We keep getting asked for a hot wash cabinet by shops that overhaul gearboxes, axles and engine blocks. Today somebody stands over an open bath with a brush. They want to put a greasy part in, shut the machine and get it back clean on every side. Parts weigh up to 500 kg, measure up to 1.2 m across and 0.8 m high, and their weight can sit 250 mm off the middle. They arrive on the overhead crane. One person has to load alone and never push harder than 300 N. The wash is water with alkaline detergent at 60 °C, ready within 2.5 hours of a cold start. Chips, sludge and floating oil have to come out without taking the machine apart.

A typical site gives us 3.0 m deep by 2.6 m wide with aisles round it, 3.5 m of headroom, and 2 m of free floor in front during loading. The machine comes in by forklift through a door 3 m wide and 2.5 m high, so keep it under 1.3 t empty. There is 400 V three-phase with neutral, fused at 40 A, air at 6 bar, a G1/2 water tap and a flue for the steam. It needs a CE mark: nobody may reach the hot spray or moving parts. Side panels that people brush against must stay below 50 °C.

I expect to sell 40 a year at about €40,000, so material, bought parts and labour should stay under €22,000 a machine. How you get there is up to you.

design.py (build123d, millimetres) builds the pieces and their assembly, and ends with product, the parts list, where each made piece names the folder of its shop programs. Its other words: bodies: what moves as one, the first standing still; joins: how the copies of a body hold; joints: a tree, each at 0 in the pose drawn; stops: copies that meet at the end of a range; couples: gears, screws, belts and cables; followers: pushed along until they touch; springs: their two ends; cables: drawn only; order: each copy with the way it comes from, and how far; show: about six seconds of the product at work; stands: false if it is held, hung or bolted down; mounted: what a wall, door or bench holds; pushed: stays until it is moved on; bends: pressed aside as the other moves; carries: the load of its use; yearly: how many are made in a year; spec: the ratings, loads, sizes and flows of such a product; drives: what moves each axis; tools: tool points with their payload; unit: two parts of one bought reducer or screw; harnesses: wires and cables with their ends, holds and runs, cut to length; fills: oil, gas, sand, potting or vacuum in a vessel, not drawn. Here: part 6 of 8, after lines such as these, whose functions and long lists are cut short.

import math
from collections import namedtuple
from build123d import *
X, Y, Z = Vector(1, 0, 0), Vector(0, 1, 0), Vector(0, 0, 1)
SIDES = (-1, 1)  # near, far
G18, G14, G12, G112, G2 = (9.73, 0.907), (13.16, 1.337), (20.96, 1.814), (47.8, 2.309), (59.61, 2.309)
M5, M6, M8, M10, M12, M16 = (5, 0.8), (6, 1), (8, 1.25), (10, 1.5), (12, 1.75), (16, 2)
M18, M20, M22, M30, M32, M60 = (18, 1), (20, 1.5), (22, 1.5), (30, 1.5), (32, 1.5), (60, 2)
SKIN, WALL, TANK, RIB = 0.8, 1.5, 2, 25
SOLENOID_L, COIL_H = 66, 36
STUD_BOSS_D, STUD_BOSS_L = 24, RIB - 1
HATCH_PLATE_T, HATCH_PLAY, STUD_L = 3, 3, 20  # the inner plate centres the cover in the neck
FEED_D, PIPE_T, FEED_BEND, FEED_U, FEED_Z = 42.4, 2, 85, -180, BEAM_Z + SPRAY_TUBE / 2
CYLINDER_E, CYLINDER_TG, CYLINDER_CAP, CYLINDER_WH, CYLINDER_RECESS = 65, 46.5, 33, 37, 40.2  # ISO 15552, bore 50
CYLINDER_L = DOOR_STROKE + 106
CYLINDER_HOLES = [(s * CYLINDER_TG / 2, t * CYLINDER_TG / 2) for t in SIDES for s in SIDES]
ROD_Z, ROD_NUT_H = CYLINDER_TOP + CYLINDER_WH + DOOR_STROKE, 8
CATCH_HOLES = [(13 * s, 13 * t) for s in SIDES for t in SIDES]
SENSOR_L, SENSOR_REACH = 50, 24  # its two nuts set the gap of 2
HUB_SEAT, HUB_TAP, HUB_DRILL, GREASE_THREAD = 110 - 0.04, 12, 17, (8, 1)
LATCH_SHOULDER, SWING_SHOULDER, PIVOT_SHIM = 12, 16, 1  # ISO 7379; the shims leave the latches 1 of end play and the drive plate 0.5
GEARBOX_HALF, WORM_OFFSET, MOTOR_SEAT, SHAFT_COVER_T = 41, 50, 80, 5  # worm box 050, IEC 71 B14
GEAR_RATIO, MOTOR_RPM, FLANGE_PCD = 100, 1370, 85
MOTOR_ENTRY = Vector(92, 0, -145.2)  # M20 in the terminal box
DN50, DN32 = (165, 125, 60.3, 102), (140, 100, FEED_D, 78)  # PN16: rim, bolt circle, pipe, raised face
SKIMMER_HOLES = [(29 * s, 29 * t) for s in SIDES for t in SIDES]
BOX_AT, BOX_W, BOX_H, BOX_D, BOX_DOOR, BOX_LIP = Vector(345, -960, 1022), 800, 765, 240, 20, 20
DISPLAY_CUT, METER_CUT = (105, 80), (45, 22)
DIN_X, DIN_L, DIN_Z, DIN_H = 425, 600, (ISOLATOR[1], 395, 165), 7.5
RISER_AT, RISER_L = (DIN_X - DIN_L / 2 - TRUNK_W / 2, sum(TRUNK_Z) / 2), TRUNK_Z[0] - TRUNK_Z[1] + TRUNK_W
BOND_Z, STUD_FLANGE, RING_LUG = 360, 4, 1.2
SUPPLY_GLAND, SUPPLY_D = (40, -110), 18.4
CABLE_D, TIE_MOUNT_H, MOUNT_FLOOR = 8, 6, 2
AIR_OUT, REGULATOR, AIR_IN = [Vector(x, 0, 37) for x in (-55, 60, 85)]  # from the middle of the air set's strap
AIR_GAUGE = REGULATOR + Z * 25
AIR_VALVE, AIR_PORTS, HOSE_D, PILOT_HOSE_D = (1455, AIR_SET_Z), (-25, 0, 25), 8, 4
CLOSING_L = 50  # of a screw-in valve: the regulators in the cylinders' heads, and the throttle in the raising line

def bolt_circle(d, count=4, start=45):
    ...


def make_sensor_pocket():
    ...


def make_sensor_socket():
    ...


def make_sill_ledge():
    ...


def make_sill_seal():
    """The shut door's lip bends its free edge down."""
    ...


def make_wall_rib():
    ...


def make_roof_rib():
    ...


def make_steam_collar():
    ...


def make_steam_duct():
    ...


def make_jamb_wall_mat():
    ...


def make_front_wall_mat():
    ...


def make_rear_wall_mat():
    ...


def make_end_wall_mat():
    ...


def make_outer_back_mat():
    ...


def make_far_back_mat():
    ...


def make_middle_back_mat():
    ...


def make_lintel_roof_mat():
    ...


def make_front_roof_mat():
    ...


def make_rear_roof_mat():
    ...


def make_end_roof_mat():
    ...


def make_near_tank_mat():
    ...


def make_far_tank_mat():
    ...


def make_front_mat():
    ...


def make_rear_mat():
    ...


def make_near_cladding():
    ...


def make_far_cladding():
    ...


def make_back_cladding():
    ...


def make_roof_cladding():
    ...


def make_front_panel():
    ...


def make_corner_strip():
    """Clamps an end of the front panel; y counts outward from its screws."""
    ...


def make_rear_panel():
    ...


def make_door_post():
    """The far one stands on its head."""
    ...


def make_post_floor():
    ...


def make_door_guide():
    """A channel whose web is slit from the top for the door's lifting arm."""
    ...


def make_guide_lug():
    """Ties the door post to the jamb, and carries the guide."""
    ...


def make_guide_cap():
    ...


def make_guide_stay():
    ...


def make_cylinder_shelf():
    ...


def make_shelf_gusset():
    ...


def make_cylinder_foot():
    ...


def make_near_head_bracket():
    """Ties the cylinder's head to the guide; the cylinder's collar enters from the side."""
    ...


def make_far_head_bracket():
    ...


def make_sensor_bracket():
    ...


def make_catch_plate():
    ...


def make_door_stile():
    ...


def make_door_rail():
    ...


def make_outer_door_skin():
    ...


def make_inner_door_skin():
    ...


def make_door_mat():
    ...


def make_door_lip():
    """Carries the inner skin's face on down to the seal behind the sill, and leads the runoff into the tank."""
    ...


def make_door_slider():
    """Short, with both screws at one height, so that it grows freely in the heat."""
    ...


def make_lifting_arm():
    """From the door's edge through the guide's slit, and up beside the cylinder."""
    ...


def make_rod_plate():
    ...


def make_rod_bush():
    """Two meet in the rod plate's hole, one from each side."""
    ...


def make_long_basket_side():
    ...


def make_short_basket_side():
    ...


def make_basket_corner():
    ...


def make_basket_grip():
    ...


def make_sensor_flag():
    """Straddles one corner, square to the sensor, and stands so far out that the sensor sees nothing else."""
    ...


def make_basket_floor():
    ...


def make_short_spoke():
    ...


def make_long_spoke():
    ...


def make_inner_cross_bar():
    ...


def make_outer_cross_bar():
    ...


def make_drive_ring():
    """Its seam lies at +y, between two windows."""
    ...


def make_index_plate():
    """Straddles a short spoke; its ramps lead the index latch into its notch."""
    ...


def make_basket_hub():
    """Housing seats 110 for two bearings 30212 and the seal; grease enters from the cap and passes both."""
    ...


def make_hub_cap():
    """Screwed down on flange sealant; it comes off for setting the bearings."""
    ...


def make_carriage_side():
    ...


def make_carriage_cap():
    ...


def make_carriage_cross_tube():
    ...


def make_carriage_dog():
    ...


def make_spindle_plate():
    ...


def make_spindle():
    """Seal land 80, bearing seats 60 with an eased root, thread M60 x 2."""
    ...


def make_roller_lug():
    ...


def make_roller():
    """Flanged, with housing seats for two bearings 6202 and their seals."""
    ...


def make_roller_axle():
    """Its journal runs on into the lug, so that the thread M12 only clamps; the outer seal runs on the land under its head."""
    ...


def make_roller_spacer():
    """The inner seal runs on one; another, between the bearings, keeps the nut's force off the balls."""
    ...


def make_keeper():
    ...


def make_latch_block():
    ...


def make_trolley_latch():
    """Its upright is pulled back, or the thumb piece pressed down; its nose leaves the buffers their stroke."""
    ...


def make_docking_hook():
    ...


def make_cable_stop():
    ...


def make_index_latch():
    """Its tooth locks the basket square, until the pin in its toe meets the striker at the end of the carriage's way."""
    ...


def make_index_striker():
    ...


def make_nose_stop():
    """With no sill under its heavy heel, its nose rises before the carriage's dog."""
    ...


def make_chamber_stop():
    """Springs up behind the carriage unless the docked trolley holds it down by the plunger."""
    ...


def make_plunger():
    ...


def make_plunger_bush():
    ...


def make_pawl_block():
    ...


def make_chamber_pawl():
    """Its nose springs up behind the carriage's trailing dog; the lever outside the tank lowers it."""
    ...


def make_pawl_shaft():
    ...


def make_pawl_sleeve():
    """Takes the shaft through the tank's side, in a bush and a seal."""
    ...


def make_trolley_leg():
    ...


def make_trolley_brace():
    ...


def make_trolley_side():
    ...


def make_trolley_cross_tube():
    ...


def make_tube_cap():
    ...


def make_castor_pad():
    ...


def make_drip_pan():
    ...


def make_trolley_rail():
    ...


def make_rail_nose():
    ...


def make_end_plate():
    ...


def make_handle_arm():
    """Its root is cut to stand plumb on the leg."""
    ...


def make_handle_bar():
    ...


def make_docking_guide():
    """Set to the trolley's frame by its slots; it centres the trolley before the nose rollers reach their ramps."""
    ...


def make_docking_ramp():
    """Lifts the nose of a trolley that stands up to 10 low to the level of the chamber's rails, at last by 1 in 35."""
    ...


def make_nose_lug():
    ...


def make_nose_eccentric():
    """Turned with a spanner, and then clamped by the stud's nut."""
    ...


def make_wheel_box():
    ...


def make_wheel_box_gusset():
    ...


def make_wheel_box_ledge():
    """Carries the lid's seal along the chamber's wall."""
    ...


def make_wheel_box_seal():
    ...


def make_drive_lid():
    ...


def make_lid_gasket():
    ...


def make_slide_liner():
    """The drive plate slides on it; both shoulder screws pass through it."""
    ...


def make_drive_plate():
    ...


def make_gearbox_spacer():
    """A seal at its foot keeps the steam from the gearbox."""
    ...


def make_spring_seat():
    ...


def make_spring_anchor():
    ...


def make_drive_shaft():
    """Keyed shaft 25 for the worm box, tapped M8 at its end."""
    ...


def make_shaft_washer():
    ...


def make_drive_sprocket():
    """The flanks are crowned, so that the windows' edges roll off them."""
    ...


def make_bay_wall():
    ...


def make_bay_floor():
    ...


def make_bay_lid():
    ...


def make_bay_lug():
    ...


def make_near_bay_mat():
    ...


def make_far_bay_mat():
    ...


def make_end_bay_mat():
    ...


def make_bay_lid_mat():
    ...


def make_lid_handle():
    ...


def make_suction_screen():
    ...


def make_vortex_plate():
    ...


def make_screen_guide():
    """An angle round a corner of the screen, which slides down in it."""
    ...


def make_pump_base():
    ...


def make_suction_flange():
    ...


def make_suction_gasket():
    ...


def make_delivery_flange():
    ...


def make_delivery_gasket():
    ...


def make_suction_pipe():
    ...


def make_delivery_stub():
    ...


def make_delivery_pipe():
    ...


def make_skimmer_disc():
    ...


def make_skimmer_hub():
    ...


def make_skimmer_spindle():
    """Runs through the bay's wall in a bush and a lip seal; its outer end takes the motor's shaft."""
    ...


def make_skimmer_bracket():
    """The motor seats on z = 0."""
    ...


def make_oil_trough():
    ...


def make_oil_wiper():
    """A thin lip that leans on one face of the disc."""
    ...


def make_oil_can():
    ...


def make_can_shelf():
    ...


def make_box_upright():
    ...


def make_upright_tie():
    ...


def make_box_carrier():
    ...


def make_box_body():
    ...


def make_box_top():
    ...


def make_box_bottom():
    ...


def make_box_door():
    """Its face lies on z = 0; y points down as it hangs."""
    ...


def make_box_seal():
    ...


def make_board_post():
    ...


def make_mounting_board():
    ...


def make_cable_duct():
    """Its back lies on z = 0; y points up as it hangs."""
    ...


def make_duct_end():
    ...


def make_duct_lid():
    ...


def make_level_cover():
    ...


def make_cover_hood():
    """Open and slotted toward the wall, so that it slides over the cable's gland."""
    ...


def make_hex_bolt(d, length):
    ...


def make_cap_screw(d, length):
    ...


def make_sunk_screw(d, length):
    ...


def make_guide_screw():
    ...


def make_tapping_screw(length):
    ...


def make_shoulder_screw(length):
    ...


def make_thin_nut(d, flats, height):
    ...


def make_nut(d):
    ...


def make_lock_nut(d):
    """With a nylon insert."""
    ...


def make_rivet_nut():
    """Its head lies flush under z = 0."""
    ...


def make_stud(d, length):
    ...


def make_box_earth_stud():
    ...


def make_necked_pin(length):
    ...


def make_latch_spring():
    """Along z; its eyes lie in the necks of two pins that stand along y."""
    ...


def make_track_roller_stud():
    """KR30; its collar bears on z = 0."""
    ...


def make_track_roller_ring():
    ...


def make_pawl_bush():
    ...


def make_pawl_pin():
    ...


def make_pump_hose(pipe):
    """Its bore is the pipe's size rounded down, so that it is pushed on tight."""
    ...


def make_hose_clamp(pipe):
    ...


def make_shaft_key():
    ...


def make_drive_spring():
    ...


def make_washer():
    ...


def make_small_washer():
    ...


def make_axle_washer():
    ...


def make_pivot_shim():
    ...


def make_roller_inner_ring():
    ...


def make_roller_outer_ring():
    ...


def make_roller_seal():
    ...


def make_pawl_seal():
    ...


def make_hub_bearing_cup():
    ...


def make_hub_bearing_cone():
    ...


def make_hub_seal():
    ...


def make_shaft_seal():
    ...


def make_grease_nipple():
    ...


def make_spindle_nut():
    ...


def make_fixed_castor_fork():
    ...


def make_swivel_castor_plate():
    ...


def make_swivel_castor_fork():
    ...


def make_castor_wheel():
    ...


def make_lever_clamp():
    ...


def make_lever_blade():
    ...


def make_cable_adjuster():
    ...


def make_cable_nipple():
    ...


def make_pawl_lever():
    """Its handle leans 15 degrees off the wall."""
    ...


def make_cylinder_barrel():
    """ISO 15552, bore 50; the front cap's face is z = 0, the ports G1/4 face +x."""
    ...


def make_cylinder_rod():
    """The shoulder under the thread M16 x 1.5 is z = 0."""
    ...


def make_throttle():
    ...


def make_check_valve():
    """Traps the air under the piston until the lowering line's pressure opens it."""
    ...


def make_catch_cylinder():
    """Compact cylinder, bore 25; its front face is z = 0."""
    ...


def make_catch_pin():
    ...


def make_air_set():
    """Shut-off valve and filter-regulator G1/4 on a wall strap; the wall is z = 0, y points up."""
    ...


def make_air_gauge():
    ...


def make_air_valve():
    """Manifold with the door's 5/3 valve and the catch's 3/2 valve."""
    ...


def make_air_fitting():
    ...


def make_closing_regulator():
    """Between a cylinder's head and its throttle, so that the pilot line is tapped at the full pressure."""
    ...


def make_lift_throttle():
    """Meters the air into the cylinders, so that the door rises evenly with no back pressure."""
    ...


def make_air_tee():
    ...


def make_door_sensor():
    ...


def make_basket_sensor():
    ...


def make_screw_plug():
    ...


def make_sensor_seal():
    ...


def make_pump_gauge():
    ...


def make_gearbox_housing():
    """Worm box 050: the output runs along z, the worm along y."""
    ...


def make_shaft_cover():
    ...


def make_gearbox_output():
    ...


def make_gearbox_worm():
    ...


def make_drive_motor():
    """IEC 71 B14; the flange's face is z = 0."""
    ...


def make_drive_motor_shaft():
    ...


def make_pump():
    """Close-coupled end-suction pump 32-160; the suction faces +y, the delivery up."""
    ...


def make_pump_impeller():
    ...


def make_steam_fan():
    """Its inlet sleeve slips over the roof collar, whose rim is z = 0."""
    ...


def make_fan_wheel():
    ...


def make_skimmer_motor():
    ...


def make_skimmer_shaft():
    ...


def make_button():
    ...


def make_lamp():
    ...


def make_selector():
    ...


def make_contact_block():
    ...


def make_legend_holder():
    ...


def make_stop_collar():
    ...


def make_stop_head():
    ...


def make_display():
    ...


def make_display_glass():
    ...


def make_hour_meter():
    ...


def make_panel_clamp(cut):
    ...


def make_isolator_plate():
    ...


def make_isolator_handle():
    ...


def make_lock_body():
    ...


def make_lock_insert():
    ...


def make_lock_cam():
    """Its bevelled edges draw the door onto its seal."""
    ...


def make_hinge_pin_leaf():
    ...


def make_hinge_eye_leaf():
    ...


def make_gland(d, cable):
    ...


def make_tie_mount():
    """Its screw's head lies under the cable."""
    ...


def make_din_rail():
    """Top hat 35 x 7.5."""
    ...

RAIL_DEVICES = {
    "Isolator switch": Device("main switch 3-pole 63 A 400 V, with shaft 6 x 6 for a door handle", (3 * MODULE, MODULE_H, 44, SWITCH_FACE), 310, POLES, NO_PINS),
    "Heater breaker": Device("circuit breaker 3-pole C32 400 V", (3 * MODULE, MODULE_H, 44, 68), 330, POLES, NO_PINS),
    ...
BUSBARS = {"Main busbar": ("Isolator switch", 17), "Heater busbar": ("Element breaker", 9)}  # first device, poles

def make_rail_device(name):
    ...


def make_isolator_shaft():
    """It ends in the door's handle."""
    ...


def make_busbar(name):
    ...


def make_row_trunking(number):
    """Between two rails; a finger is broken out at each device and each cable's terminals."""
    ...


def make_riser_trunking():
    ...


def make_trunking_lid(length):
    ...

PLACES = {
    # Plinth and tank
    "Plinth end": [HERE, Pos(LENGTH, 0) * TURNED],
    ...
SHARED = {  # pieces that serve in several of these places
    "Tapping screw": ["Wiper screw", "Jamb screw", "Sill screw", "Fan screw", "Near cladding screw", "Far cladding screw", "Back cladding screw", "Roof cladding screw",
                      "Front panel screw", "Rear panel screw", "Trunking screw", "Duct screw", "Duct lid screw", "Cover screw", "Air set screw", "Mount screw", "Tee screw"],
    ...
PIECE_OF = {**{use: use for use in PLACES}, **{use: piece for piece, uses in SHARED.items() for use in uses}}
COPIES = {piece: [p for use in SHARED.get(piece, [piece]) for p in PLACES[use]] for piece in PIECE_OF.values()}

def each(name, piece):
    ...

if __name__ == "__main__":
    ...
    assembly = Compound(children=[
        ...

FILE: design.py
        *each("Sill ledge", make_sill_ledge()),  # Sill ledge
        *each("Sill seal", make_sill_seal()),  # Sill seal
        *each("Wall rib", make_wall_rib()),  # Wall rib
        *each("Roof rib", make_roof_rib()),  # Roof rib
        *each("Steam collar", make_steam_collar()),  # Steam collar
        *each("Steam duct", make_steam_duct()),  # Steam duct
        *each("Steam fan", make_steam_fan()),  # Steam fan
        *each("Fan wheel", make_fan_wheel()),  # Fan wheel
        *each("Jamb wall mat", make_jamb_wall_mat()),  # Jamb wall mat
        *each("Front wall mat", make_front_wall_mat()),  # Front wall mat
        *each("Rear wall mat", make_rear_wall_mat()),  # Rear wall mat
        *each("End wall mat", make_end_wall_mat()),  # End wall mat
        *each("Outer back mat", make_outer_back_mat()),  # Outer back mat
        *each("Far back mat", make_far_back_mat()),  # Far back mat
        *each("Middle back mat", make_middle_back_mat()),  # Middle back mat
        *each("Lintel roof mat", make_lintel_roof_mat()),  # Lintel roof mat
        *each("Front roof mat", make_front_roof_mat()),  # Front roof mat
        *each("Rear roof mat", make_rear_roof_mat()),  # Rear roof mat
        *each("End roof mat", make_end_roof_mat()),  # End roof mat
        *each("Near tank mat", make_near_tank_mat()),  # Near tank mat
        *each("Far tank mat", make_far_tank_mat()),  # Far tank mat
        *each("Front mat", make_front_mat()),  # Front mat
        *each("Rear mat", make_rear_mat()),  # Rear mat
        *each("Near cladding", make_near_cladding()),  # Near cladding
        *each("Far cladding", make_far_cladding()),  # Far cladding
        *each("Back cladding", make_back_cladding()),  # Back cladding
        *each("Roof cladding", make_roof_cladding()),  # Roof cladding
        *each("Front panel", make_front_panel()),  # Front panel
        *each("Corner strip", make_corner_strip()),  # Corner strip
        *each("Rear panel", make_rear_panel()),  # Rear panel
        *each("Door post", make_door_post()),  # Door post
        *each("Post floor", make_post_floor()),  # Post floor
        *each("Door guide", make_door_guide()),  # Door guide
        *each("Guide stay", make_guide_stay()),  # Guide stay
        *each("Guide lug", make_guide_lug()),  # Guide lug
        *each("Washer M8", make_small_washer()),  # Washer M8
        *each("Guide screw", make_guide_screw()),  # Guide screw
        *each("Guide cap", make_guide_cap()),  # Guide cap
        *each("Lock nut M6", make_lock_nut(6)),  # Lock nut M6
        *each("Cylinder shelf", make_cylinder_shelf()),  # Cylinder shelf
        *each("Shelf gusset", make_shelf_gusset()),  # Shelf gusset
        *each("Cylinder foot", make_cylinder_foot()),  # Cylinder foot
        *each("Near head bracket", make_near_head_bracket()),  # Near head bracket
        *each("Far head bracket", make_far_head_bracket()),  # Far head bracket
        *each("Cylinder barrel", make_cylinder_barrel()),  # Cylinder barrel
        *each("Cylinder rod", make_cylinder_rod()),  # Cylinder rod
        *each("Foot screw", make_cap_screw(8, 35)),  # Foot screw
        *each("Cap screw M8", make_cap_screw(8, 16)),  # Cap screw M8
        *each("Throttle", make_throttle()),  # Throttle
        *each("Check valve", make_check_valve()),  # Check valve
        *each("Catch plate", make_catch_plate()),  # Catch plate
        *each("Catch cylinder", make_catch_cylinder()),  # Catch cylinder
        *each("Catch pin", make_catch_pin()),  # Catch pin
        *each("Sensor bracket", make_sensor_bracket()),  # Sensor bracket
        *each("Door sensor", make_door_sensor()),  # Door sensor
        *each("Sensor nut", make_thin_nut(18, 24, 4)),  # Sensor nut
        *each("Door stile", make_door_stile()),  # Door stile
        *each("Door rail", make_door_rail()),  # Door rail
        *each("Outer door skin", make_outer_door_skin()),  # Outer door skin
        *each("Inner door skin", make_inner_door_skin()),  # Inner door skin
        *each("Door mat", make_door_mat()),  # Door mat
        *each("Door lip", make_door_lip()),  # Door lip
        *each("Rivet nut", make_rivet_nut()),  # Rivet nut
        *each("Door slider", make_door_slider()),  # Door slider
        *each("Slider screw", make_cap_screw(5, 20)),  # Slider screw
        *each("Lifting arm", make_lifting_arm()),  # Lifting arm
        *each("Rod plate", make_rod_plate()),  # Rod plate
        *each("Rod bush", make_rod_bush()),  # Rod bush
        *each("Rod nut", make_thin_nut(16, 24, ROD_NUT_H)),  # Rod nut
        *each("Long basket side", make_long_basket_side()),  # Long basket side
        *each("Short basket side", make_short_basket_side()),  # Short basket side
        *each("Basket corner", make_basket_corner()),  # Basket corner
        *each("Basket grip", make_basket_grip()),  # Basket grip
        *each("Sensor flag", make_sensor_flag()),  # Sensor flag
        *each("Basket floor", make_basket_floor()),  # Basket floor
        *each("Short spoke", make_short_spoke()),  # Short spoke
        *each("Long spoke", make_long_spoke()),  # Long spoke
        *each("Inner cross bar", make_inner_cross_bar()),  # Inner cross bar
        *each("Outer cross bar", make_outer_cross_bar()),  # Outer cross bar
        *each("Drive ring", make_drive_ring()),  # Drive ring
        *each("Index plate", make_index_plate()),  # Index plate
        *each("Basket hub", make_basket_hub()),  # Basket hub
        *each("Hub cap", make_hub_cap()),  # Hub cap
        *each("Hub cap screw", make_sunk_screw(5, 16)),  # Hub cap screw
        *each("Grease nipple", make_grease_nipple()),  # Grease nipple
        *each("Hub seal", make_hub_seal()),  # Hub seal
        *each("Hub bearing cup", make_hub_bearing_cup()),  # Hub bearing cup
        *each("Hub bearing cone", make_hub_bearing_cone()),  # Hub bearing cone
        *each("Spindle", make_spindle()),  # Spindle
        *each("Spindle plate", make_spindle_plate()),  # Spindle plate
        *each("Spindle nut", make_spindle_nut()),  # Spindle nut
        *each("Carriage side", make_carriage_side()),  # Carriage side
        *each("Carriage cap", make_carriage_cap()),  # Carriage cap
        *each("Carriage cross tube", make_carriage_cross_tube()),  # Carriage cross tube
        *each("Carriage dog", make_carriage_dog()),  # Carriage dog
        *each("Roller lug", make_roller_lug()),  # Roller lug
        *each("Roller", make_roller()),  # Roller
        *each("Roller axle", make_roller_axle()),  # Roller axle
        *each("Roller spacer", make_roller_spacer()),  # Roller spacer
        *each("Roller seal", make_roller_seal()),  # Roller seal
        *each("Axle washer", make_axle_washer()),  # Axle washer
        *each("Axle nut", make_lock_nut(12)),  # Axle nut
        *each("Roller inner ring", make_roller_inner_ring()),  # Roller inner ring
        *each("Roller outer ring", make_roller_outer_ring()),  # Roller outer ring
        *each("Keeper", make_keeper()),  # Keeper
        *each("Latch block", make_latch_block()),  # Latch block
        *each("Latch screw", make_shoulder_screw(LATCH_SHOULDER)),  # Latch screw
        *each("Pivot shim", make_pivot_shim()),  # Pivot shim
        *each("Stop peg", make_necked_pin(45)),  # Stop peg
        *each("Spring pin", make_necked_pin(30)),  # Spring pin
        *each("Latch spring", make_latch_spring()),  # Latch spring
        *each("Trolley latch", make_trolley_latch()),  # Trolley latch
        *each("Docking hook", make_docking_hook()),  # Docking hook
        *each("Index latch", make_index_latch()),  # Index latch
        *each("Index striker", make_index_striker()),  # Index striker
        *each("Chamber stop", make_chamber_stop()),  # Chamber stop
        *each("Nose stop", make_nose_stop()),  # Nose stop
        *each("Plunger", make_plunger()),  # Plunger
        *each("Plunger bush", make_plunger_bush()),  # Plunger bush
        *each("Chamber pawl", make_chamber_pawl()),  # Chamber pawl
        *each("Pawl block", make_pawl_block()),  # Pawl block
        *each("Pawl shaft", make_pawl_shaft()),  # Pawl shaft
        *each("Pawl sleeve", make_pawl_sleeve()),  # Pawl sleeve
        *each("Pawl bush", make_pawl_bush()),  # Pawl bush
        *each("Pawl seal", make_pawl_seal()),  # Pawl seal
        *each("Pawl lever", make_pawl_lever()),  # Pawl lever
        *each("Pawl pin", make_pawl_pin()),  # Pawl pin
        *each("Cable stop", make_cable_stop()),  # Cable stop
        *each("Cable adjuster", make_cable_adjuster()),  # Cable adjuster
        *each("Cable nipple", make_cable_nipple()),  # Cable nipple
        *each("Lever clamp", make_lever_clamp()),  # Lever clamp
        *each("Lever blade", make_lever_blade()),  # Lever blade
        *each("Trolley leg", make_trolley_leg()),  # Trolley leg
        *each("Trolley brace", make_trolley_brace()),  # Trolley brace
        *each("Trolley side", make_trolley_side()),  # Trolley side
        *each("Trolley cross tube", make_trolley_cross_tube()),  # Trolley cross tube
        *each("Tube cap", make_tube_cap()),  # Tube cap
        *each("Drip pan", make_drip_pan()),  # Drip pan
        *each("Pan plug", make_screw_plug()),  # Pan plug
        *each("Trolley rail", make_trolley_rail()),  # Trolley rail
        *each("Rail nose", make_rail_nose()),  # Rail nose
        *each("End plate", make_end_plate()),  # End plate
        *each("Handle arm", make_handle_arm()),  # Handle arm
        *each("Handle bar", make_handle_bar()),  # Handle bar
        *each("Docking guide", make_docking_guide()),  # Docking guide
        *each("Stud M8", make_stud(8, STUD_L)),  # Stud M8
        *each("Nut M8", make_nut(8)),  # Nut M8
        *each("Docking ramp", make_docking_ramp()),  # Docking ramp
        *each("Nose lug", make_nose_lug()),  # Nose lug
        *each("Nose eccentric", make_nose_eccentric()),  # Nose eccentric
        *each("Nose roller stud", make_track_roller_stud()),  # Nose roller stud
        *each("Nose roller", make_track_roller_ring()),  # Nose roller
        *each("Nose roller nut", make_nut(12)),  # Nose roller nut
        *each("Castor pad", make_castor_pad()),  # Castor pad
        *each("Swivel castor plate", make_swivel_castor_plate()),  # Swivel castor plate
        *each("Swivel castor fork", make_swivel_castor_fork()),  # Swivel castor fork
        *each("Fixed castor fork", make_fixed_castor_fork()),  # Fixed castor fork
        *each("Swivel castor wheel", make_castor_wheel()),  # Swivel castor wheel
        *each("Fixed castor wheel", make_castor_wheel()),  # Fixed castor wheel
        *each("Washer M10", make_washer()),  # Washer M10
        *each("Castor bolt", make_hex_bolt(10, 16)),  # Castor bolt
        *each("Wheel box", make_wheel_box()),  # Wheel box
        *each("Wheel box gusset", make_wheel_box_gusset()),  # Wheel box gusset
        *each("Wheel box ledge", make_wheel_box_ledge()),  # Wheel box ledge
        *each("Wheel box seal", make_wheel_box_seal()),  # Wheel box seal
        *each("Drive lid", make_drive_lid()),  # Drive lid
        *each("Lid gasket", make_lid_gasket()),  # Lid gasket
        *each("Bolt M6", make_hex_bolt(6, 16)),  # Bolt M6
        *each("Slide liner", make_slide_liner()),  # Slide liner
        *each("Drive plate", make_drive_plate()),  # Drive plate
        *each("Swing screw", make_shoulder_screw(SWING_SHOULDER)),  # Swing screw
        *each("Lock nut M10", make_lock_nut(10)),  # Lock nut M10
        *each("Spring seat", make_spring_seat()),  # Spring seat
        *each("Spring anchor", make_spring_anchor()),  # Spring anchor
        *each("Anchor lock nut", make_nut(10)),  # Anchor lock nut
        *each("Drive spring", make_drive_spring()),  # Drive spring
        *each("Spring bolt", make_hex_bolt(10, 140)),  # Spring bolt
        *each("Gearbox spacer", make_gearbox_spacer()),  # Gearbox spacer
        *each("Shaft seal", make_shaft_seal()),  # Shaft seal
        *each("Gearbox screw", make_sunk_screw(8, 55)),  # Gearbox screw
        *each("Gearbox housing", make_gearbox_housing()),  # Gearbox housing
        *each("Gearbox output", make_gearbox_output()),  # Gearbox output
        *each("Gearbox worm", make_gearbox_worm()),  # Gearbox worm
        *each("Drive motor", make_drive_motor()),  # Drive motor
        *each("Drive motor shaft", make_drive_motor_shaft()),  # Drive motor shaft
        *each("Drive shaft", make_drive_shaft()),  # Drive shaft
        *each("Shaft key", make_shaft_key()),  # Shaft key
        *each("Shaft washer", make_shaft_washer()),  # Shaft washer
        *each("Shaft cover", make_shaft_cover()),  # Shaft cover
        *each("Drive sprocket", make_drive_sprocket()),  # Drive sprocket
        *each("Sensor pocket", make_sensor_pocket()),  # Sensor pocket
        *each("Sensor socket", make_sensor_socket()),  # Sensor socket
        *each("Sensor seal", make_sensor_seal()),  # Sensor seal
        *each("Basket sensor", make_basket_sensor()),  # Basket sensor
        *each("Bay wall", make_bay_wall()),  # Bay wall
        *each("Bay floor", make_bay_floor()),  # Bay floor
        *each("Bay lid", make_bay_lid()),  # Bay lid
        *each("Bay lug", make_bay_lug()),  # Bay lug
        *each("Bay lid mat", make_bay_lid_mat()),  # Bay lid mat
        *each("Near bay mat", make_near_bay_mat()),  # Near bay mat
        *each("Far bay mat", make_far_bay_mat()),  # Far bay mat
        *each("End bay mat", make_end_bay_mat()),  # End bay mat
        *each("Lid handle", make_lid_handle()),  # Lid handle
        *each("Suction screen", make_suction_screen()),  # Suction screen
        *each("Screen guide", make_screen_guide()),  # Screen guide
        *each("Vortex plate", make_vortex_plate()),  # Vortex plate
        *each("Pump base", make_pump_base()),  # Pump base
        *each("Pump", make_pump()),  # Pump
        *each("Pump impeller", make_pump_impeller()),  # Pump impeller
        *each("Pump bolt", make_hex_bolt(10, 30)),  # Pump bolt
        *each("Suction gasket", make_suction_gasket()),  # Suction gasket
        *each("Suction flange", make_suction_flange()),  # Suction flange
        *each("Suction pipe", make_suction_pipe()),  # Suction pipe
        *each("Suction hose", make_pump_hose(DN50[2])),  # Suction hose
        *each("Suction clamp", make_hose_clamp(DN50[2])),  # Suction clamp
        *each("Flange bolt", make_hex_bolt(16, 55)),  # Flange bolt
        *each("Flange nut", make_nut(16)),  # Flange nut
        *each("Delivery gasket", make_delivery_gasket()),  # Delivery gasket
        *each("Delivery flange", make_delivery_flange()),  # Delivery flange
        *each("Delivery pipe", make_delivery_pipe()),  # Delivery pipe
        *each("Delivery stub", make_delivery_stub()),  # Delivery stub
        *each("Delivery hose", make_pump_hose(FEED_D)),  # Delivery hose
        *each("Delivery clamp", make_hose_clamp(FEED_D)),  # Delivery clamp
        *each("Pump gauge", make_pump_gauge()),  # Pump gauge
        *each("Skimmer motor", make_skimmer_motor()),  # Skimmer motor
        *each("Skimmer shaft", make_skimmer_shaft()),  # Skimmer shaft
        *each("Skimmer bracket", make_skimmer_bracket()),  # Skimmer bracket
        *each("Skimmer spindle", make_skimmer_spindle()),  # Skimmer spindle
        *each("Cap screw M5", make_cap_screw(5, 10)),  # Cap screw M5
        *each("Skimmer disc", make_skimmer_disc()),  # Skimmer disc
        *each("Skimmer hub", make_skimmer_hub()),  # Skimmer hub
        *each("Skimmer set screw", make_stud(5, 6)),  # Skimmer set screw
        *each("Oil trough", make_oil_trough()),  # Oil trough
        *each("Oil wiper", make_oil_wiper()),  # Oil wiper
        *each("Can shelf", make_can_shelf()),  # Can shelf
        *each("Oil can", make_oil_can()),  # Oil can
        *each("Box upright", make_box_upright()),  # Box upright
        *each("Upright tie", make_upright_tie()),  # Upright tie
        *each("Box carrier", make_box_carrier()),  # Box carrier
        *each("Box body", make_box_body()),  # Box body
        *each("Box top", make_box_top()),  # Box top
        *each("Box bottom", make_box_bottom()),  # Box bottom
        *each("Box door", make_box_door()),  # Box door
        *each("Box seal", make_box_seal()),  # Box seal
        *each("Hinge pin leaf", make_hinge_pin_leaf()),  # Hinge pin leaf
        *each("Hinge eye leaf", make_hinge_eye_leaf()),  # Hinge eye leaf
        *each("Lock body", make_lock_body()),  # Lock body
        *each("Lock insert", make_lock_insert()),  # Lock insert
        *each("Lock cam", make_lock_cam()),  # Lock cam
        *each("Lock nut", make_thin_nut(22, 27, 5)),  # Lock nut
        *each("Isolator plate", make_isolator_plate()),  # Isolator plate
        *each("Isolator handle", make_isolator_handle()),  # Isolator handle
        *each("Legend holder", make_legend_holder()),  # Legend holder
        *each("Fault lamp", make_lamp()),  # Fault lamp
        *each("Reset button", make_button()),  # Reset button
        *each("White button", make_button()),  # White button
        *each("Black button", make_button()),  # Black button
        *each("Selector", make_selector()),  # Selector
        *each("Jog selector", make_selector()),  # Jog selector
        *each("Stop collar", make_stop_collar()),  # Stop collar
        *each("Stop head", make_stop_head()),  # Stop head
        *each("Lamp block", make_contact_block()),  # Lamp block
        *each("Contact block", make_contact_block()),  # Contact block
        *each("Jog block", make_contact_block()),  # Jog block
        *each("Stop block", make_contact_block()),  # Stop block
        *each("Display", make_display()),  # Display
        *each("Display glass", make_display_glass()),  # Display glass
        *each("Display clamp", make_panel_clamp(DISPLAY_CUT)),  # Display clamp
        *each("Hour meter", make_hour_meter()),  # Hour meter
        *each("Meter clamp", make_panel_clamp(METER_CUT)),  # Meter clamp
        *each("Board post", make_board_post()),  # Board post
        *each("Mounting board", make_mounting_board()),  # Mounting board
        *each("DIN rail", make_din_rail()),  # DIN rail
        *each("Isolator shaft", make_isolator_shaft()),  # Isolator shaft
        *each("Upper trunking", make_row_trunking(0)),  # Upper trunking
        *each("Lower trunking", make_row_trunking(1)),  # Lower trunking
        *each("Riser trunking", make_riser_trunking()),  # Riser trunking
        *each("Trunking lid", make_trunking_lid(DIN_L)),  # Trunking lid
        *each("Riser lid", make_trunking_lid(RISER_L)),  # Riser lid
        *each("Box earth stud", make_box_earth_stud()),  # Box earth stud
        *each("Heater breaker", make_rail_device("Heater breaker")),  # Heater breaker
        *each("Motor breaker", make_rail_device("Motor breaker")),  # Motor breaker
        *each("Control breaker", make_rail_device("Control breaker")),  # Control breaker
        *each("Skimmer breaker", make_rail_device("Skimmer breaker")),  # Skimmer breaker
        *each("Power supply", make_rail_device("Power supply")),  # Power supply
        *each("Controller", make_rail_device("Controller")),  # Controller
        *each("Heater contactor", make_rail_device("Heater contactor")),  # Heater contactor
        *each("Motor contactor", make_rail_device("Motor contactor")),  # Motor contactor
        *each("Safety relay", make_rail_device("Safety relay")),  # Safety relay
        *each("Two-hand relay", make_rail_device("Two-hand relay")),  # Two-hand relay
        *each("Inverter", make_rail_device("Inverter")),  # Inverter
        *each("Terminal row", make_rail_device("Terminal row")),  # Terminal row
        *each("Isolator switch", make_rail_device("Isolator switch")),  # Isolator switch
        *each("Element breaker", make_rail_device("Element breaker")),  # Element breaker
        *each("Skimmer relay", make_rail_device("Skimmer relay")),  # Skimmer relay
        *each("Earth block", make_rail_device("Earth block")),  # Earth block
        *each("Neutral block", make_rail_device("Neutral block")),  # Neutral block
        *each("Distribution block", make_rail_device("Distribution block")),  # Distribution block
        *each("Rail end stop", make_rail_device("Rail end stop")),  # Rail end stop
        *each("Main busbar", make_busbar("Main busbar")),  # Main busbar
        *each("Heater busbar", make_busbar("Heater busbar")),  # Heater busbar
        *each("Cable gland", make_gland(20, CABLE_D)),  # Cable gland
        *each("Gland nut", make_thin_nut(20, 26, 5)),  # Gland nut
        *each("EMC gland", make_gland(20, CABLE_D)),  # EMC gland
        *each("Supply gland", make_gland(32, SUPPLY_D)),  # Supply gland
        *each("Supply gland nut", make_thin_nut(32, 41, 6)),  # Supply gland nut
        *each("Cable duct", make_cable_duct()),  # Cable duct
        *each("Duct end", make_duct_end()),  # Duct end
        *each("Duct lid", make_duct_lid()),  # Duct lid
        *each("Tie mount", make_tie_mount()),  # Tie mount
        *each("Level cover", make_level_cover()),  # Level cover
        *each("Cover hood", make_cover_hood()),  # Cover hood
        *each("Air set", make_air_set()),  # Air set
        *each("Air gauge", make_air_gauge()),  # Air gauge
        *each("Air valve", make_air_valve()),  # Air valve
        *each("Air fitting", make_air_fitting()),  # Air fitting
        *each("Closing regulator", make_closing_regulator()),  # Closing regulator
        *each("Lift throttle", make_lift_throttle()),  # Lift throttle
        *each("Air tee", make_air_tee()),  # Air tee
        *each("Air valve screw", make_tapping_screw(32)),  # Air valve screw
    ])


# ---------------------------------------------------------------- Parts list


def named(*names):
    """Copies by name; the name of a place stands for all the copies there."""
    return [copy for name in names for copy in (name if isinstance(name, list) else pick(name) if name in PLACES else [name])]


def pick(use, *numbers):
    uses = SHARED.get(PIECE_OF[use], [use])
    before = sum(len(PLACES[other]) for other in uses[:uses.index(use)])
    return [f"{PIECE_OF[use]}-{before + k}" for k in numbers or range(1, len(PLACES[use]) + 1)]


def half(name, side):
    """The first (near) or second (far) half of a piece's copies."""
    count = len(PLACES[name]) // 2
    return pick(name)[:count] if side < 0 else pick(name)[count:]


def xyz(point):
    return [round(v, 3) for v in (point.position if isinstance(point, Location) else Vector(point))]


def made(material, finish, *names, **more):
    return {name: {"folder": name.lower().replace(" ", "_"), "material": material, "finish": finish, **more} for name in names}


def standard(title, *names, finish=None):
    return {name: {"bought": title, "finish": finish or STEEL} for name in names}


def unit(title, material, *parts):
    """A bought unit; each part is (name, finish, grams, threads...)."""
    return {name: {"bought": title, "material": material, "finish": finish, "grams": grams, "threads": sum(threads, [])} for name, finish, grams, *threads in parts}


def tapped(size, depth, spots=((0, 0, 0),), way=-Z, male=False):
    return [{"male": male, "d": size[0], "pitch": size[1], "from": xyz(p), "to": xyz(Vector(p) + way * depth)} for p in spots]


def threaded(size, length, at=(0, 0, 0), way=-Z):
    return tapped(size, length, [at], way, True)


STAINLESS, STEEL, BLACK, DARK, GREY = "stainless steel 304", "stainless steel", "black plastic", "dark grey plastic", "light grey plastic"
MATS = [name for name in PLACES if name.endswith(" mat")]

# Screws in tapped holes take threadlocker, and pipe threads without a ring take sealant
PIECES = {
    **made(STAINLESS, STEEL, *COPIES),
    **made(STAINLESS, STEEL, "Stud boss", threads=tapped(M10, STUD_BOSS_L, way=Z)),
    **made("stainless steel 17-4PH", STEEL, "Roller axle"),  # age-hardened, yields above 700 MPa
    **made("mild steel S235", "#1e1e1e paint", "Plinth end", "Near plinth side", "Far plinth side", "Plinth bearer", "Plinth foot", "Pump base"),
    **made(STAINLESS, "#3d3d3d paint", "Near cladding", "Far cladding", "Back cladding", "Rear panel", "Cover hood"),
    **made("steel DC01", "#d7d7d7 paint", "Box body", "Box top", "Box bottom", "Box door"),
    **made("mild steel S235", "#d7d7d7 paint", "Board post"),
    **made("galvanised steel DX51D", "zinc steel", "Mounting board"),
    **made("UHMW-PE", "white plastic", "Door slider", "Slide liner"),

    **made("acetal (POM)", "white plastic", "Plunger"),
    **made("rubber NBR", "black rubber", "Hatch gasket", "Lintel wiper", "Jamb seal", "Sill seal", "Suction gasket", "Delivery gasket", "Oil wiper"),
    **made("foam", "dark grey foam", "Box seal", "Wheel box seal", "Lid gasket", *MATS),  # closed-cell nitrile foam, good for 105 C
    **made("aluminium 6061-T6", "aluminium", "Cylinder foot", "Gearbox spacer"),
    **standard("TAPPING 4.2x13", "Tapping screw"),
    **standard("TAPPING 4.2x32", "Air valve screw"),
    **standard("ISO4762 M5x10", "Cap screw M5"),
    **standard("ISO4762 M5x20", "Slider screw"),
    **standard("ISO4762 M8x16", "Cap screw M8"),
    **standard("ISO4762 M8x35", "Foot screw"),
    **standard("ISO7380 M8x16", "Guide screw"),
    **standard("ISO10642 M5x16", "Hub cap screw"),
    **standard("ISO10642 M8x55", "Gearbox screw"),
    **standard("ISO4026 M5x6", "Skimmer set screw"),
    **standard("ISO4017 M6x16", "Bolt M6"),
    **standard("ISO4017 M10x16", "Castor bolt"),
    **standard("ISO4017 M10x30", "Pump bolt"),
    **standard("ISO4017 M10x140", "Spring bolt"),
    **standard("ISO4017 M16x55", "Flange bolt"),
    **standard("ISO4032 M8", "Nut M8"),
    **standard("ISO4032 M10", "Anchor lock nut"),
    **standard("ISO4032 M12x1.5", "Nose roller nut"),
    **standard("ISO4032 M16", "Flange nut"),
    **standard("ISO7040 M6", "Lock nut M6"),
    **standard("ISO7040 M10", "Lock nut M10"),
    **standard("ISO7040 M12", "Axle nut"),
    **standard("DIN1587 M8", "Hatch cap nut"),
    **standard("ISO4035 M16x1.5", "Rod nut"),
    **standard("ISO7089 M8", "Washer M8"),
    **standard("ISO7089 M10", "Washer M10"),
    **standard("ISO7089 M12", "Axle washer"),
    **standard("ROD M8x20", "Stud M8"),
    **standard("ROD M10x150", "Hatch stud"),
    **standard("BEARING 6202", "Roller inner ring", "Roller outer ring"),  # 2RS, and packed with grease between the roller's own seals
    **unit("shoulder screw ISO 7379 12 x 12, M10", STAINLESS, ("Latch screw", STEEL, 35, threaded(M10, 16))),
    **unit("shoulder screw ISO 7379 12 x 16, M10", STAINLESS, ("Swing screw", STEEL, 39, threaded(M10, 16))),
    **unit("shim ring DIN 988 12 x 18 x 1", STAINLESS, ("Pivot shim", STEEL, 1)),
    **unit("rubber stop buffer 50 x 30, stainless stud M10 x 28, 450 N/mm", "rubber NBR", ("Buffer", "black rubber", 113, threaded(M10, 28))),
    **unit("grooved pin with neck DIN 1469 C 8 x 45", STAINLESS, ("Stop peg", STEEL, 17)),
    **unit("grooved pin with neck DIN 1469 C 8 x 30", STAINLESS, ("Spring pin", STEEL, 11)),
    **unit("tension spring 1.4 x 11 x 43 free, 17 coils, full loops, 2.2 N/mm, 13 N initial tension", "stainless spring steel 301", ("Latch spring", STEEL, 7)),
    **unit("slotted spring pin ISO 8752 5 x 30", "stainless spring steel 301", ("Pawl pin", STEEL, 3)),
    **unit("plain polymer bush 16 x 20 x 20, for hot water", "PTFE", ("Pawl bush", "grey plastic", 5)),
    **unit("stud track roller KR30, sealed, stainless", STAINLESS, ("Nose roller stud", STEEL, 48, threaded((12, 1.5), 17, Z * -8)), ("Nose roller", STEEL, 48)),
    **unit("reinforced hose 60 x 70, 70 long, 10 bar, 100 C", "rubber NBR", ("Suction hose", "black rubber", 90)),
    **unit("reinforced hose 42 x 52, 70 long, 10 bar, 100 C", "rubber NBR", ("Delivery hose", "black rubber", 65)),
    **unit("heavy hose clip 68-73 x 20", STAINLESS, ("Suction clamp", STEEL, 65)),
    **unit("heavy hose clip 51-55 x 20", STAINLESS, ("Delivery clamp", STEEL, 55)),
    **unit("parallel key DIN6885 A 8 x 7 x 50", "steel C45", ("Shaft key", "steel", 21)),
    **unit("earthing weld stud M8 x 14 with flange 22", "mild steel S235", ("Box earth stud", "copper", 17, threaded(M8, 14, (0, 0, STUD_FLANGE), Z))),
    **unit("compression spring 2.5 x 18.5 x 115, 20 active coils, ground, 4.2 N/mm", "stainless spring steel 301", ("Drive spring", STEEL, 43)),
    **unit("tapered roller bearing 30212", "bearing steel 100Cr6", ("Hub bearing cup", "ground steel", 300), ("Hub bearing cone", "ground steel", 600)),
    **unit("rotary shaft seal 80 x 110 x 10, type A, fkm", "rubber FKM", ("Hub seal", "black rubber", 70)),
    **unit("rotary shaft seal 20 x 35 x 7, type A, fkm", "rubber FKM", ("Roller seal", "black rubber", 8)),
    **unit("rotary shaft seal 16 x 26 x 7, type A, fkm", "rubber FKM", ("Pawl seal", "black rubber", 4)),
    **unit("rotary shaft seal 35 x 52 x 7, type A, fkm", "rubber FKM", ("Shaft seal", "black rubber", 14)),
    **unit("grease nipple DIN 71412 A, M8 x 1", STAINLESS, ("Grease nipple", STEEL, 4, threaded(GREASE_THREAD, 5.5))),
    **unit("cable adjuster M6 x 30 for sheath 5", STAINLESS, ("Cable adjuster", STEEL, 7, threaded(M6, 22))),
    **unit("screw nipple 6 x 10 for wire 1.5", "brass", ("Cable nipple", "nickel", 2)),
    **unit("lock nut KM12, M60 x 2, self-locking", "steel", ("Spindle nut", "steel", 170, tapped(M60, 11, way=Z))),
    **unit("star knob 63, M10 blind", "PA6", ("Hatch knob", "#4f7562 plastic", 55, tapped(M10, 30, way=Z))),
    **unit("control lever 80 with steel boss, bore 16, cross hole 5", "PA6", ("Pawl lever", BLACK, 95)),
    **unit("swivel castor with brake, 175 x 45 nylon, plate 140 x 110, 350 kg", "zinc steel",
           ("Swivel castor plate", "zinc steel", 720), ("Swivel castor fork", "zinc steel", 1250), ("Swivel castor wheel", "white plastic", 680)),
    **unit("fixed castor, 175 x 45 nylon, plate 140 x 110, 350 kg", "zinc steel", ("Fixed castor fork", "zinc steel", 1150), ("Fixed castor wheel", "white plastic", 680)),
    **unit("cable lever with clamp for tube 33.7", "aluminium", ("Lever clamp", "aluminium", 90), ("Lever blade", "aluminium", 60)),
    **unit("ISO air cylinder 50 x 1125, cushioned, 1178 N at 6 bar", "aluminium",
           ("Cylinder barrel", "aluminium", 4600, tapped(M8, 16, CYLINDER_HOLES), tapped(M8, 16, [(x, y, -CYLINDER_L) for x, y in CYLINDER_HOLES], Z),
            tapped(G14, 10, [(CYLINDER_E / 2, 0, z) for z in (-CYLINDER_CAP / 2, CYLINDER_CAP / 2 - CYLINDER_L)], -X)),
           ("Cylinder rod", "chrome", 3200, threaded((16, 1.5), 32, way=Z))),
    **unit("exhaust throttle G1/4, push-in 8, with pilot take-off 4", "brass", ("Throttle", "nickel", 60, threaded(G14, 8))),
    **unit("throttle and pilot check valve G1/4, push-in 8, pilot 4", "brass", ("Check valve", "brass", 75, threaded(G14, 8))),
    **unit("compact air cylinder 25 x 25, spring extended, with a twin reed switch 24 V", "aluminium",
           ("Catch cylinder", "aluminium", 220, tapped(M5, 12, CATCH_HOLES)), ("Catch pin", STEEL, 45)),
    **unit("screw-in air pressure regulator G1/4, male and female, preset to 2 bar, free return flow", "brass",
           ("Closing regulator", "nickel", 95, threaded(G14, 8), tapped(G14, 10, [Z * CLOSING_L]))),
    **unit("one-way throttle for supply air G1/4, push-in 8, free return flow", "brass", ("Lift throttle", "nickel", 70, threaded(G14, 8))),
    **unit("air filter-regulator G1/4 with lockable dump valve", "aluminium",
           ("Air set", "dark grey paint", 520, tapped(G14, 12, [AIR_IN], -X), tapped(G14, 12, [AIR_OUT], X), tapped(G18, 8, [AIR_GAUGE]))),
    **unit("pressure gauge 50, 0 to 10 bar, G1/8 at the back", "brass", ("Air gauge", "brass", 90, threaded(G18, 7))),
    **unit("air manifold G1/4 with solenoid valves 5/3 and 3/2, silenced, 24 V 3 W", "aluminium",
           ("Air valve", "aluminium", 850, tapped(G14, 10, [(45, 0, 11)], -X), tapped(G14, 10, [(x, 35, 11) for x in AIR_PORTS], -Y))),
    **unit("push-in connector G1/4 for tube 8", "brass", ("Air fitting", "nickel", 16, threaded(G14, 8))),
    **unit("push-in tee for tube 8, with a screw lug", "PA66", ("Air tee", BLACK, 12)),
    **unit("screw-in immersion heater G2, 400 V 6000 W, 720 long, with a three-pole dry-run thermal cut-out", STAINLESS, ("Heater", STEEL, 2600, threaded(G2, 22))),
    **unit("blanking cap G1 1/2", STAINLESS, ("Blanking cap", STEEL, 420, threaded(G112, 20))),
    **unit("screw plug G1/2 with sealing collar, stainless", STAINLESS, ("Pan plug", STEEL, 80, threaded(G12, 16))),
    **unit("screw plug G1/2 with sealing collar, polyamide", "PA66", ("Sample plug", "#b86a3c plastic", 11, threaded(G12, 16))),
    **unit("flat sealing ring for G2, 2.5 thick, fkm", "rubber FKM", ("Socket seal", "black rubber", 4)),
    **unit("flat sealing ring for G1 1/2, 2.5 thick, fkm", "rubber FKM", ("Cap seal", "black rubber", 2)),
    **unit("flat sealing ring for G1/2, 2.5 thick, fkm", "rubber FKM", ("Probe seal", "black rubber", 1)),
    **unit("pipe bend G1 1/2 with hose tail", STAINLESS, ("Overflow elbow", STEEL, 820, threaded(G112, 19))),
    **unit("pressure gauge 63, 0 to 6 bar, damped, G1/4 at the back", STAINLESS, ("Pump gauge", STEEL, 180, threaded(G14, 12))),
    **unit("blind rivet nut M5, reduced head, sheet 0.5-3, stainless", STAINLESS, ("Rivet nut", STEEL, 2, tapped(M5, 6, [(0, 0, -6)]))),
    **unit("side float switch G1/2, 24 V, 120 C", STAINLESS, ("Float switch", STEEL, 130, threaded(G12, 16))),
    **unit("Pt100 probe G1/2 x 150", STAINLESS, ("Temperature probe", "aluminium", 260, threaded(G12, 14))),
    **unit("safety thermostat, thermal cut-out 85 C, G1/2 x 150", STAINLESS, ("Temperature limiter", "aluminium", 300, threaded(G12, 14))),
    **unit("pipe bend G1/2, male", STAINLESS, ("Fill elbow", STEEL, 190, threaded(G12, 14), threaded(G12, 14, (70, 0, 68), X))),
    **unit("water solenoid valve G1/2, normally closed, 24 V 8 W", "brass",
           ("Fill solenoid", "brass", 400, tapped(G12, 15, way=Z), tapped(G12, 15, [(0, 0, SOLENOID_L)])), ("Fill coil", BLACK, 120)),
    **unit("Y strainer with check valve G1/2", "brass", ("Fill strainer", "brass", 260, threaded(G12, 13), tapped(G12, 15, [(0, 0, 80)]))),
    **unit("ball valve G1 1/2, male and female", STAINLESS, ("Drain valve", STEEL, 900, threaded(G112, 19), tapped(G112, 19, [(0, 0, 97)])), ("Drain handle", STEEL, 350)),
    **unit("flat jet nozzle G1/4, 65 degrees, 7.5 L/min at 3 bar", STAINLESS, ("Nozzle", STEEL, 20, threaded(G14, 9))),
    **unit("worm gearbox 050, ratio 100, bore 25, motor 71 B14, 55 N m", "aluminium",
           ("Gearbox housing", "blue paint", 2100, *[tapped(M8, 12, [(x, y, s * GEARBOX_HALF) for x, y in bolt_circle(FLANGE_PCD)], Z * -s) for s in SIDES]),
           ("Gearbox output", "steel", 710), ("Gearbox worm", "steel", 420)),
    **unit("shaft end cover for worm box 050", "PA6", ("Shaft cover", BLACK, 40)),
    **unit("three-phase motor IEC 71 B14, 400 V 250 W, 1370 rpm", "aluminium",
           ("Drive motor", "blue paint", 4600, tapped(M6, 11, bolt_circle(FLANGE_PCD)), tapped(M20, 10, [MOTOR_ENTRY], Z)), ("Drive motor shaft", "steel", 1400)),
    **unit("centrifugal pump 32-160 with motor 400 V 3000 W, 300 L/min at 3 bar", STAINLESS, ("Pump", "blue paint", 32800), ("Pump impeller", STEEL, 1200)),
    **unit("steam extraction fan 150 with motor 400 V 180 W", STAINLESS, ("Steam fan", STEEL, 6500), ("Fan wheel", STEEL, 1500)),
    **unit("gear motor 230 V 15 W, 6 rpm", "aluminium", ("Skimmer motor", "grey paint", 1550, tapped(M5, 12, SKIMMER_HOLES, Z)), ("Skimmer shaft", STEEL, 54)),
    **unit("pilot lamp 22 mm, red, 24 V", "PA66", ("Fault lamp", "#8a3040 plastic", 18, threaded(M22, 14)), ("Lamp block", "grey plastic", 20, tapped(M22, 8))),
    **unit("industrial push button 22 mm, momentary, flush", "PA66",
           *[(name, finish, 18, threaded(M22, 14)) for name, finish in (("Reset button", "#4a5a78 plastic"), ("White button", "white plastic"), ("Black button", BLACK))]),
    **unit("selector switch 22 mm, two positions", "PA66", ("Selector", BLACK, 24, threaded(M22, 14))),
    **unit("selector switch 22 mm, run, off and sprung jog, two NO contacts 24 V 6 A", "PA66",
           ("Jog selector", BLACK, 24, threaded(M22, 14)), ("Jog block", "grey plastic", 35, tapped(M22, 8))),
    **unit("emergency stop button 22 mm, head 40, latching, two NC contacts 24 V 6 A", "PA66",
           ("Stop collar", "yellow plastic", 25, threaded(M22, 14)), ("Stop head", "red plastic", 20), ("Stop block", "grey plastic", 35, tapped(M22, 8))),
    **unit("contact block with ring nut, 22 mm, one NO and one NC contact 24 V 6 A", "PA66", ("Contact block", "grey plastic", 25, tapped(M22, 8))),
    **unit("operator panel 3.5 inch, 24 V 3 W", "ABS", ("Display", "#b4b4b4 plastic", 220), ("Display glass", "#9a9c9a plastic", 10)),
    **unit("hour meter 24 V, cut-out 45 x 22", "ABS", ("Hour meter", BLACK, 40)),
    **unit("panel clip for cut-out 105 x 80", "PA66", ("Display clamp", BLACK, 20)),
    **unit("panel clip for cut-out 45 x 22", "PA66", ("Meter clamp", BLACK, 8)),
    **unit("rotary switch handle, lockable, for a 22 mm hole", "PA66",
           ("Isolator plate", "#dcc87a plastic", 70, threaded(M22, 18)), ("Isolator handle", "#b85a50 plastic", 60)),
    **unit("quarter-turn lock 22 mm, slotted insert", "zinc",
           ("Lock body", "grey plastic", 45, threaded(M22, 18)), ("Lock insert", "chrome", 25, threaded(M8, 5.5, (0, 0, -BOX_DOOR - WALL)))),
    **unit("lock tongue 50", "zinc steel", ("Lock cam", "zinc steel", 30, tapped(M8, 4, [(0, 0, -BOX_DOOR - WALL)]))),
    **unit("panel nut M22 x 1.5", "zinc steel", ("Lock nut", "zinc steel", 10, tapped(M22, 5, way=Z))),
    **unit("weld-on lift-off hinge 12 x 60, opens 120 degrees", "mild steel S235", ("Hinge pin leaf", "#d7d7d7 paint", 45), ("Hinge eye leaf", "#d7d7d7 paint", 28)),
    **unit("inductive safety sensor M18, 24 V, 5 mm", "brass", ("Door sensor", "nickel", 70, threaded(M18, SENSOR_L, Z * -SENSOR_REACH, Z))),
    **unit("sensor nut M18 x 1", "brass", ("Sensor nut", "nickel", 8, tapped(M18, 4, way=Z))),
    **unit("inductive sensor M30, all stainless, IP69K, 100 C, 24 V, 20 mm", STAINLESS, ("Basket sensor", STEEL, 190, threaded(M30, 20, way=Z))),
    **unit("flat sealing ring for M30, 2.5 thick, fkm", "rubber FKM", ("Sensor seal", "black rubber", 2)),
    **unit("cable gland M20", "PA6", ("Cable gland", DARK, 10, threaded(M20, 9))),
    **unit("EMC cable gland M20, with a contact spring for the screen", "brass", ("EMC gland", "nickel", 45, threaded(M20, 9))),
    **unit("gland nut M20, with teeth that cut through paint", "brass", ("Gland nut", "nickel", 10, tapped(M20, 5, way=Z))),
    **unit("screw-fixed cable tie mount 26 x 14, heat-stabilised", "PA66", ("Tie mount", BLACK, 2)),
    **unit("cable gland M32", "PA6", ("Supply gland", DARK, 28, threaded(M32, 9))),
    **unit("gland nut M32", "PA6", ("Supply gland nut", DARK, 5, tapped(M32, 6, way=Z))),
    **unit("DIN rail 35 x 7.5 x 600", "zinc steel", ("DIN rail", "zinc steel", 200)),
    **{name: unit(device.title, "PA6-GF30 V0", (name, f"{device.colour} plastic", device.grams))[name] for name, device in RAIL_DEVICES.items()},
    **unit(RAIL_DEVICES["Isolator switch"].title, "zinc steel", ("Isolator shaft", "zinc steel", 60)),
    **{name: unit(f"push-in comb busbar, insulated, three-phase, 10 mm2 63 A, {poles} pins", "copper", (name, GREY, 11 * poles))[name]
       for name, (_, poles) in BUSBARS.items()},
    **{name: unit(f"slotted wiring duct 40 x 80, {name.split()[0].lower()} length", "PVC", (name, "grey plastic", grams))[name]
       for name, grams in (("Upper trunking", 230), ("Lower trunking", 230), ("Riser trunking", 120))},
    **unit("wiring duct cover 40 x 600", "PVC", ("Trunking lid", "grey plastic", 70)),
    **unit("wiring duct cover 40 x 280", "PVC", ("Riser lid", "grey plastic", 33)),
}

# ---------------------------------------------------------------- Bodies and joints

WHEELS = named("Swivel castor wheel", "Fixed castor wheel")
LATCH_SET = ("Latch block", "Latch screw", "Pivot shim", "Stop peg")
BODIES = {
    "cabinet": named("Plinth end"),
    "door": named("Near door stile", "Far door stile", "Door rail", "Outer door skin", "Inner door skin", "Door mat", "Door lip", "Rivet nut", "Door slider", "Slider screw",
                  "Lifting arm", "Rod plate", "Rod bush", "Rod nut", "Cylinder rod"),
    "catch": named("Catch pin"),
    "trolley": named("Trolley leg", "Trolley brace", "Trolley side", "Trolley cross tube", "Tube cap", "Drip pan", "Trolley rail", "End plate", "Handle arm", "Handle bar",
                     "Castor pad", "Swivel castor plate", "Fixed castor fork", "Castor washer", "Castor bolt", "Cable stop", "Cable adjuster", "Adjuster nut",
                     "Lever clamp", "Pan socket", "Pan plug", "Plunger dog", "Nose lug", "Nose roller stud", "Nose roller nut", pick("Rail stop", 3, 4), pick("Rail cap", 5, 6),
                     "Rail nose", "Nose eccentric", *[half(name, 1) for name in ("Buffer bracket", "Buffer", "Buffer nut")],
                     pick("Latch spring", 1, 2), *[pick(name, 1, 2, 5) for name in LATCH_SET]),
    **{f"nose roller {k}": pick("Nose roller", k) for k in (1, 2)},
    **{f"swivel {k}": pick("Swivel castor fork", k) for k in (1, 2)},
    **{f"wheel {k}": [wheel] for k, wheel in enumerate(WHEELS, 1)},
    "latch": named("Trolley latch", "Spring pin-1"),
    "hook": named("Docking hook", "Cable nipple", "Spring pin-2"),
    "lever": named("Lever blade"),
    "index": named("Index latch", "Spring pin-3", "Index toe"),
    "chamber stop": named("Chamber stop", "Spring pin-4"),
    "plunger": named("Plunger"),
    "nose stop": named("Nose stop"),
    "pawl": named("Chamber pawl", "Pawl shaft", "Pawl lever", "Pawl pin", "Spring pin-5"),
    "carriage": named("Carriage side", "Carriage cap", "Carriage cross tube", "Spindle plate", "Spindle", "Spindle nut", "Hub bearing cone", "Roller lug",
                      "Roller axle", "Roller spacer", "Roller sleeve", "Axle washer", "Axle nut", "Roller inner ring", "Keeper-1",
                      "Carriage dog", "Latch spring-3", *[pick(name, 3) for name in LATCH_SET]),
    **{f"roller {k}": pick("Roller", k) + pick("Roller outer ring", 2 * k - 1, 2 * k) + pick("Roller seal", 2 * k - 1, 2 * k) for k in range(1, 5)},
    "basket": named("Long basket side", "Short basket side", "Basket corner", "Basket floor", "Short spoke", "Long spoke", "Inner cross bar", "Outer cross bar",
                    "Basket grip", "Sensor flag", "Drive ring", "Index plate", "Basket hub", "Hub cap", "Hub cap screw", "Grease nipple", "Hub seal", "Hub bearing cup"),
    "drive plate": named("Drive plate", "Spring seat", "Gearbox spacer", "Shaft seal", "Gearbox screw", "Gearbox housing", "Shaft cover", "Shaft cover screw",
                         "Drive motor", "Motor bolt", "EMC gland-3"),
    "drive wheel": named("Gearbox output", "Drive shaft", "Shaft key", "Shaft washer", "Shaft bolt", "Drive sprocket"),
    "worm": named("Gearbox worm", "Drive motor shaft"),
    "pump": named("Pump impeller"),
    "fan": named("Fan wheel"),
    "skimmer": named("Skimmer shaft", "Skimmer spindle", "Skimmer pin", "Skimmer disc", "Skimmer hub", "Skimmer set screw"),
    "drain": named("Drain handle"),
    "box door": named("Box door", "Box seal", "Hinge eye leaf", "Lock body", "Lock nut", "Isolator plate", "Box earth stud-4", pick("Earth nut", 4)),
    **{f"lock {k}": pick("Lock insert", k) + pick("Lock cam", k) for k in (1, 2)},
    "isolator": named("Isolator handle"),
    "switch shaft": named("Isolator shaft"),
    "stop button": named("Stop head"),
}


def joint(kind, name, on, at, axis, *limits, **more):
    """A joint has the name of the body that it moves."""
    return {"name": name, "type": kind, "on": on, "moves": name, "at": xyz(at), "axis": xyz(axis), **({"range": list(limits)} if limits else {}), **more}
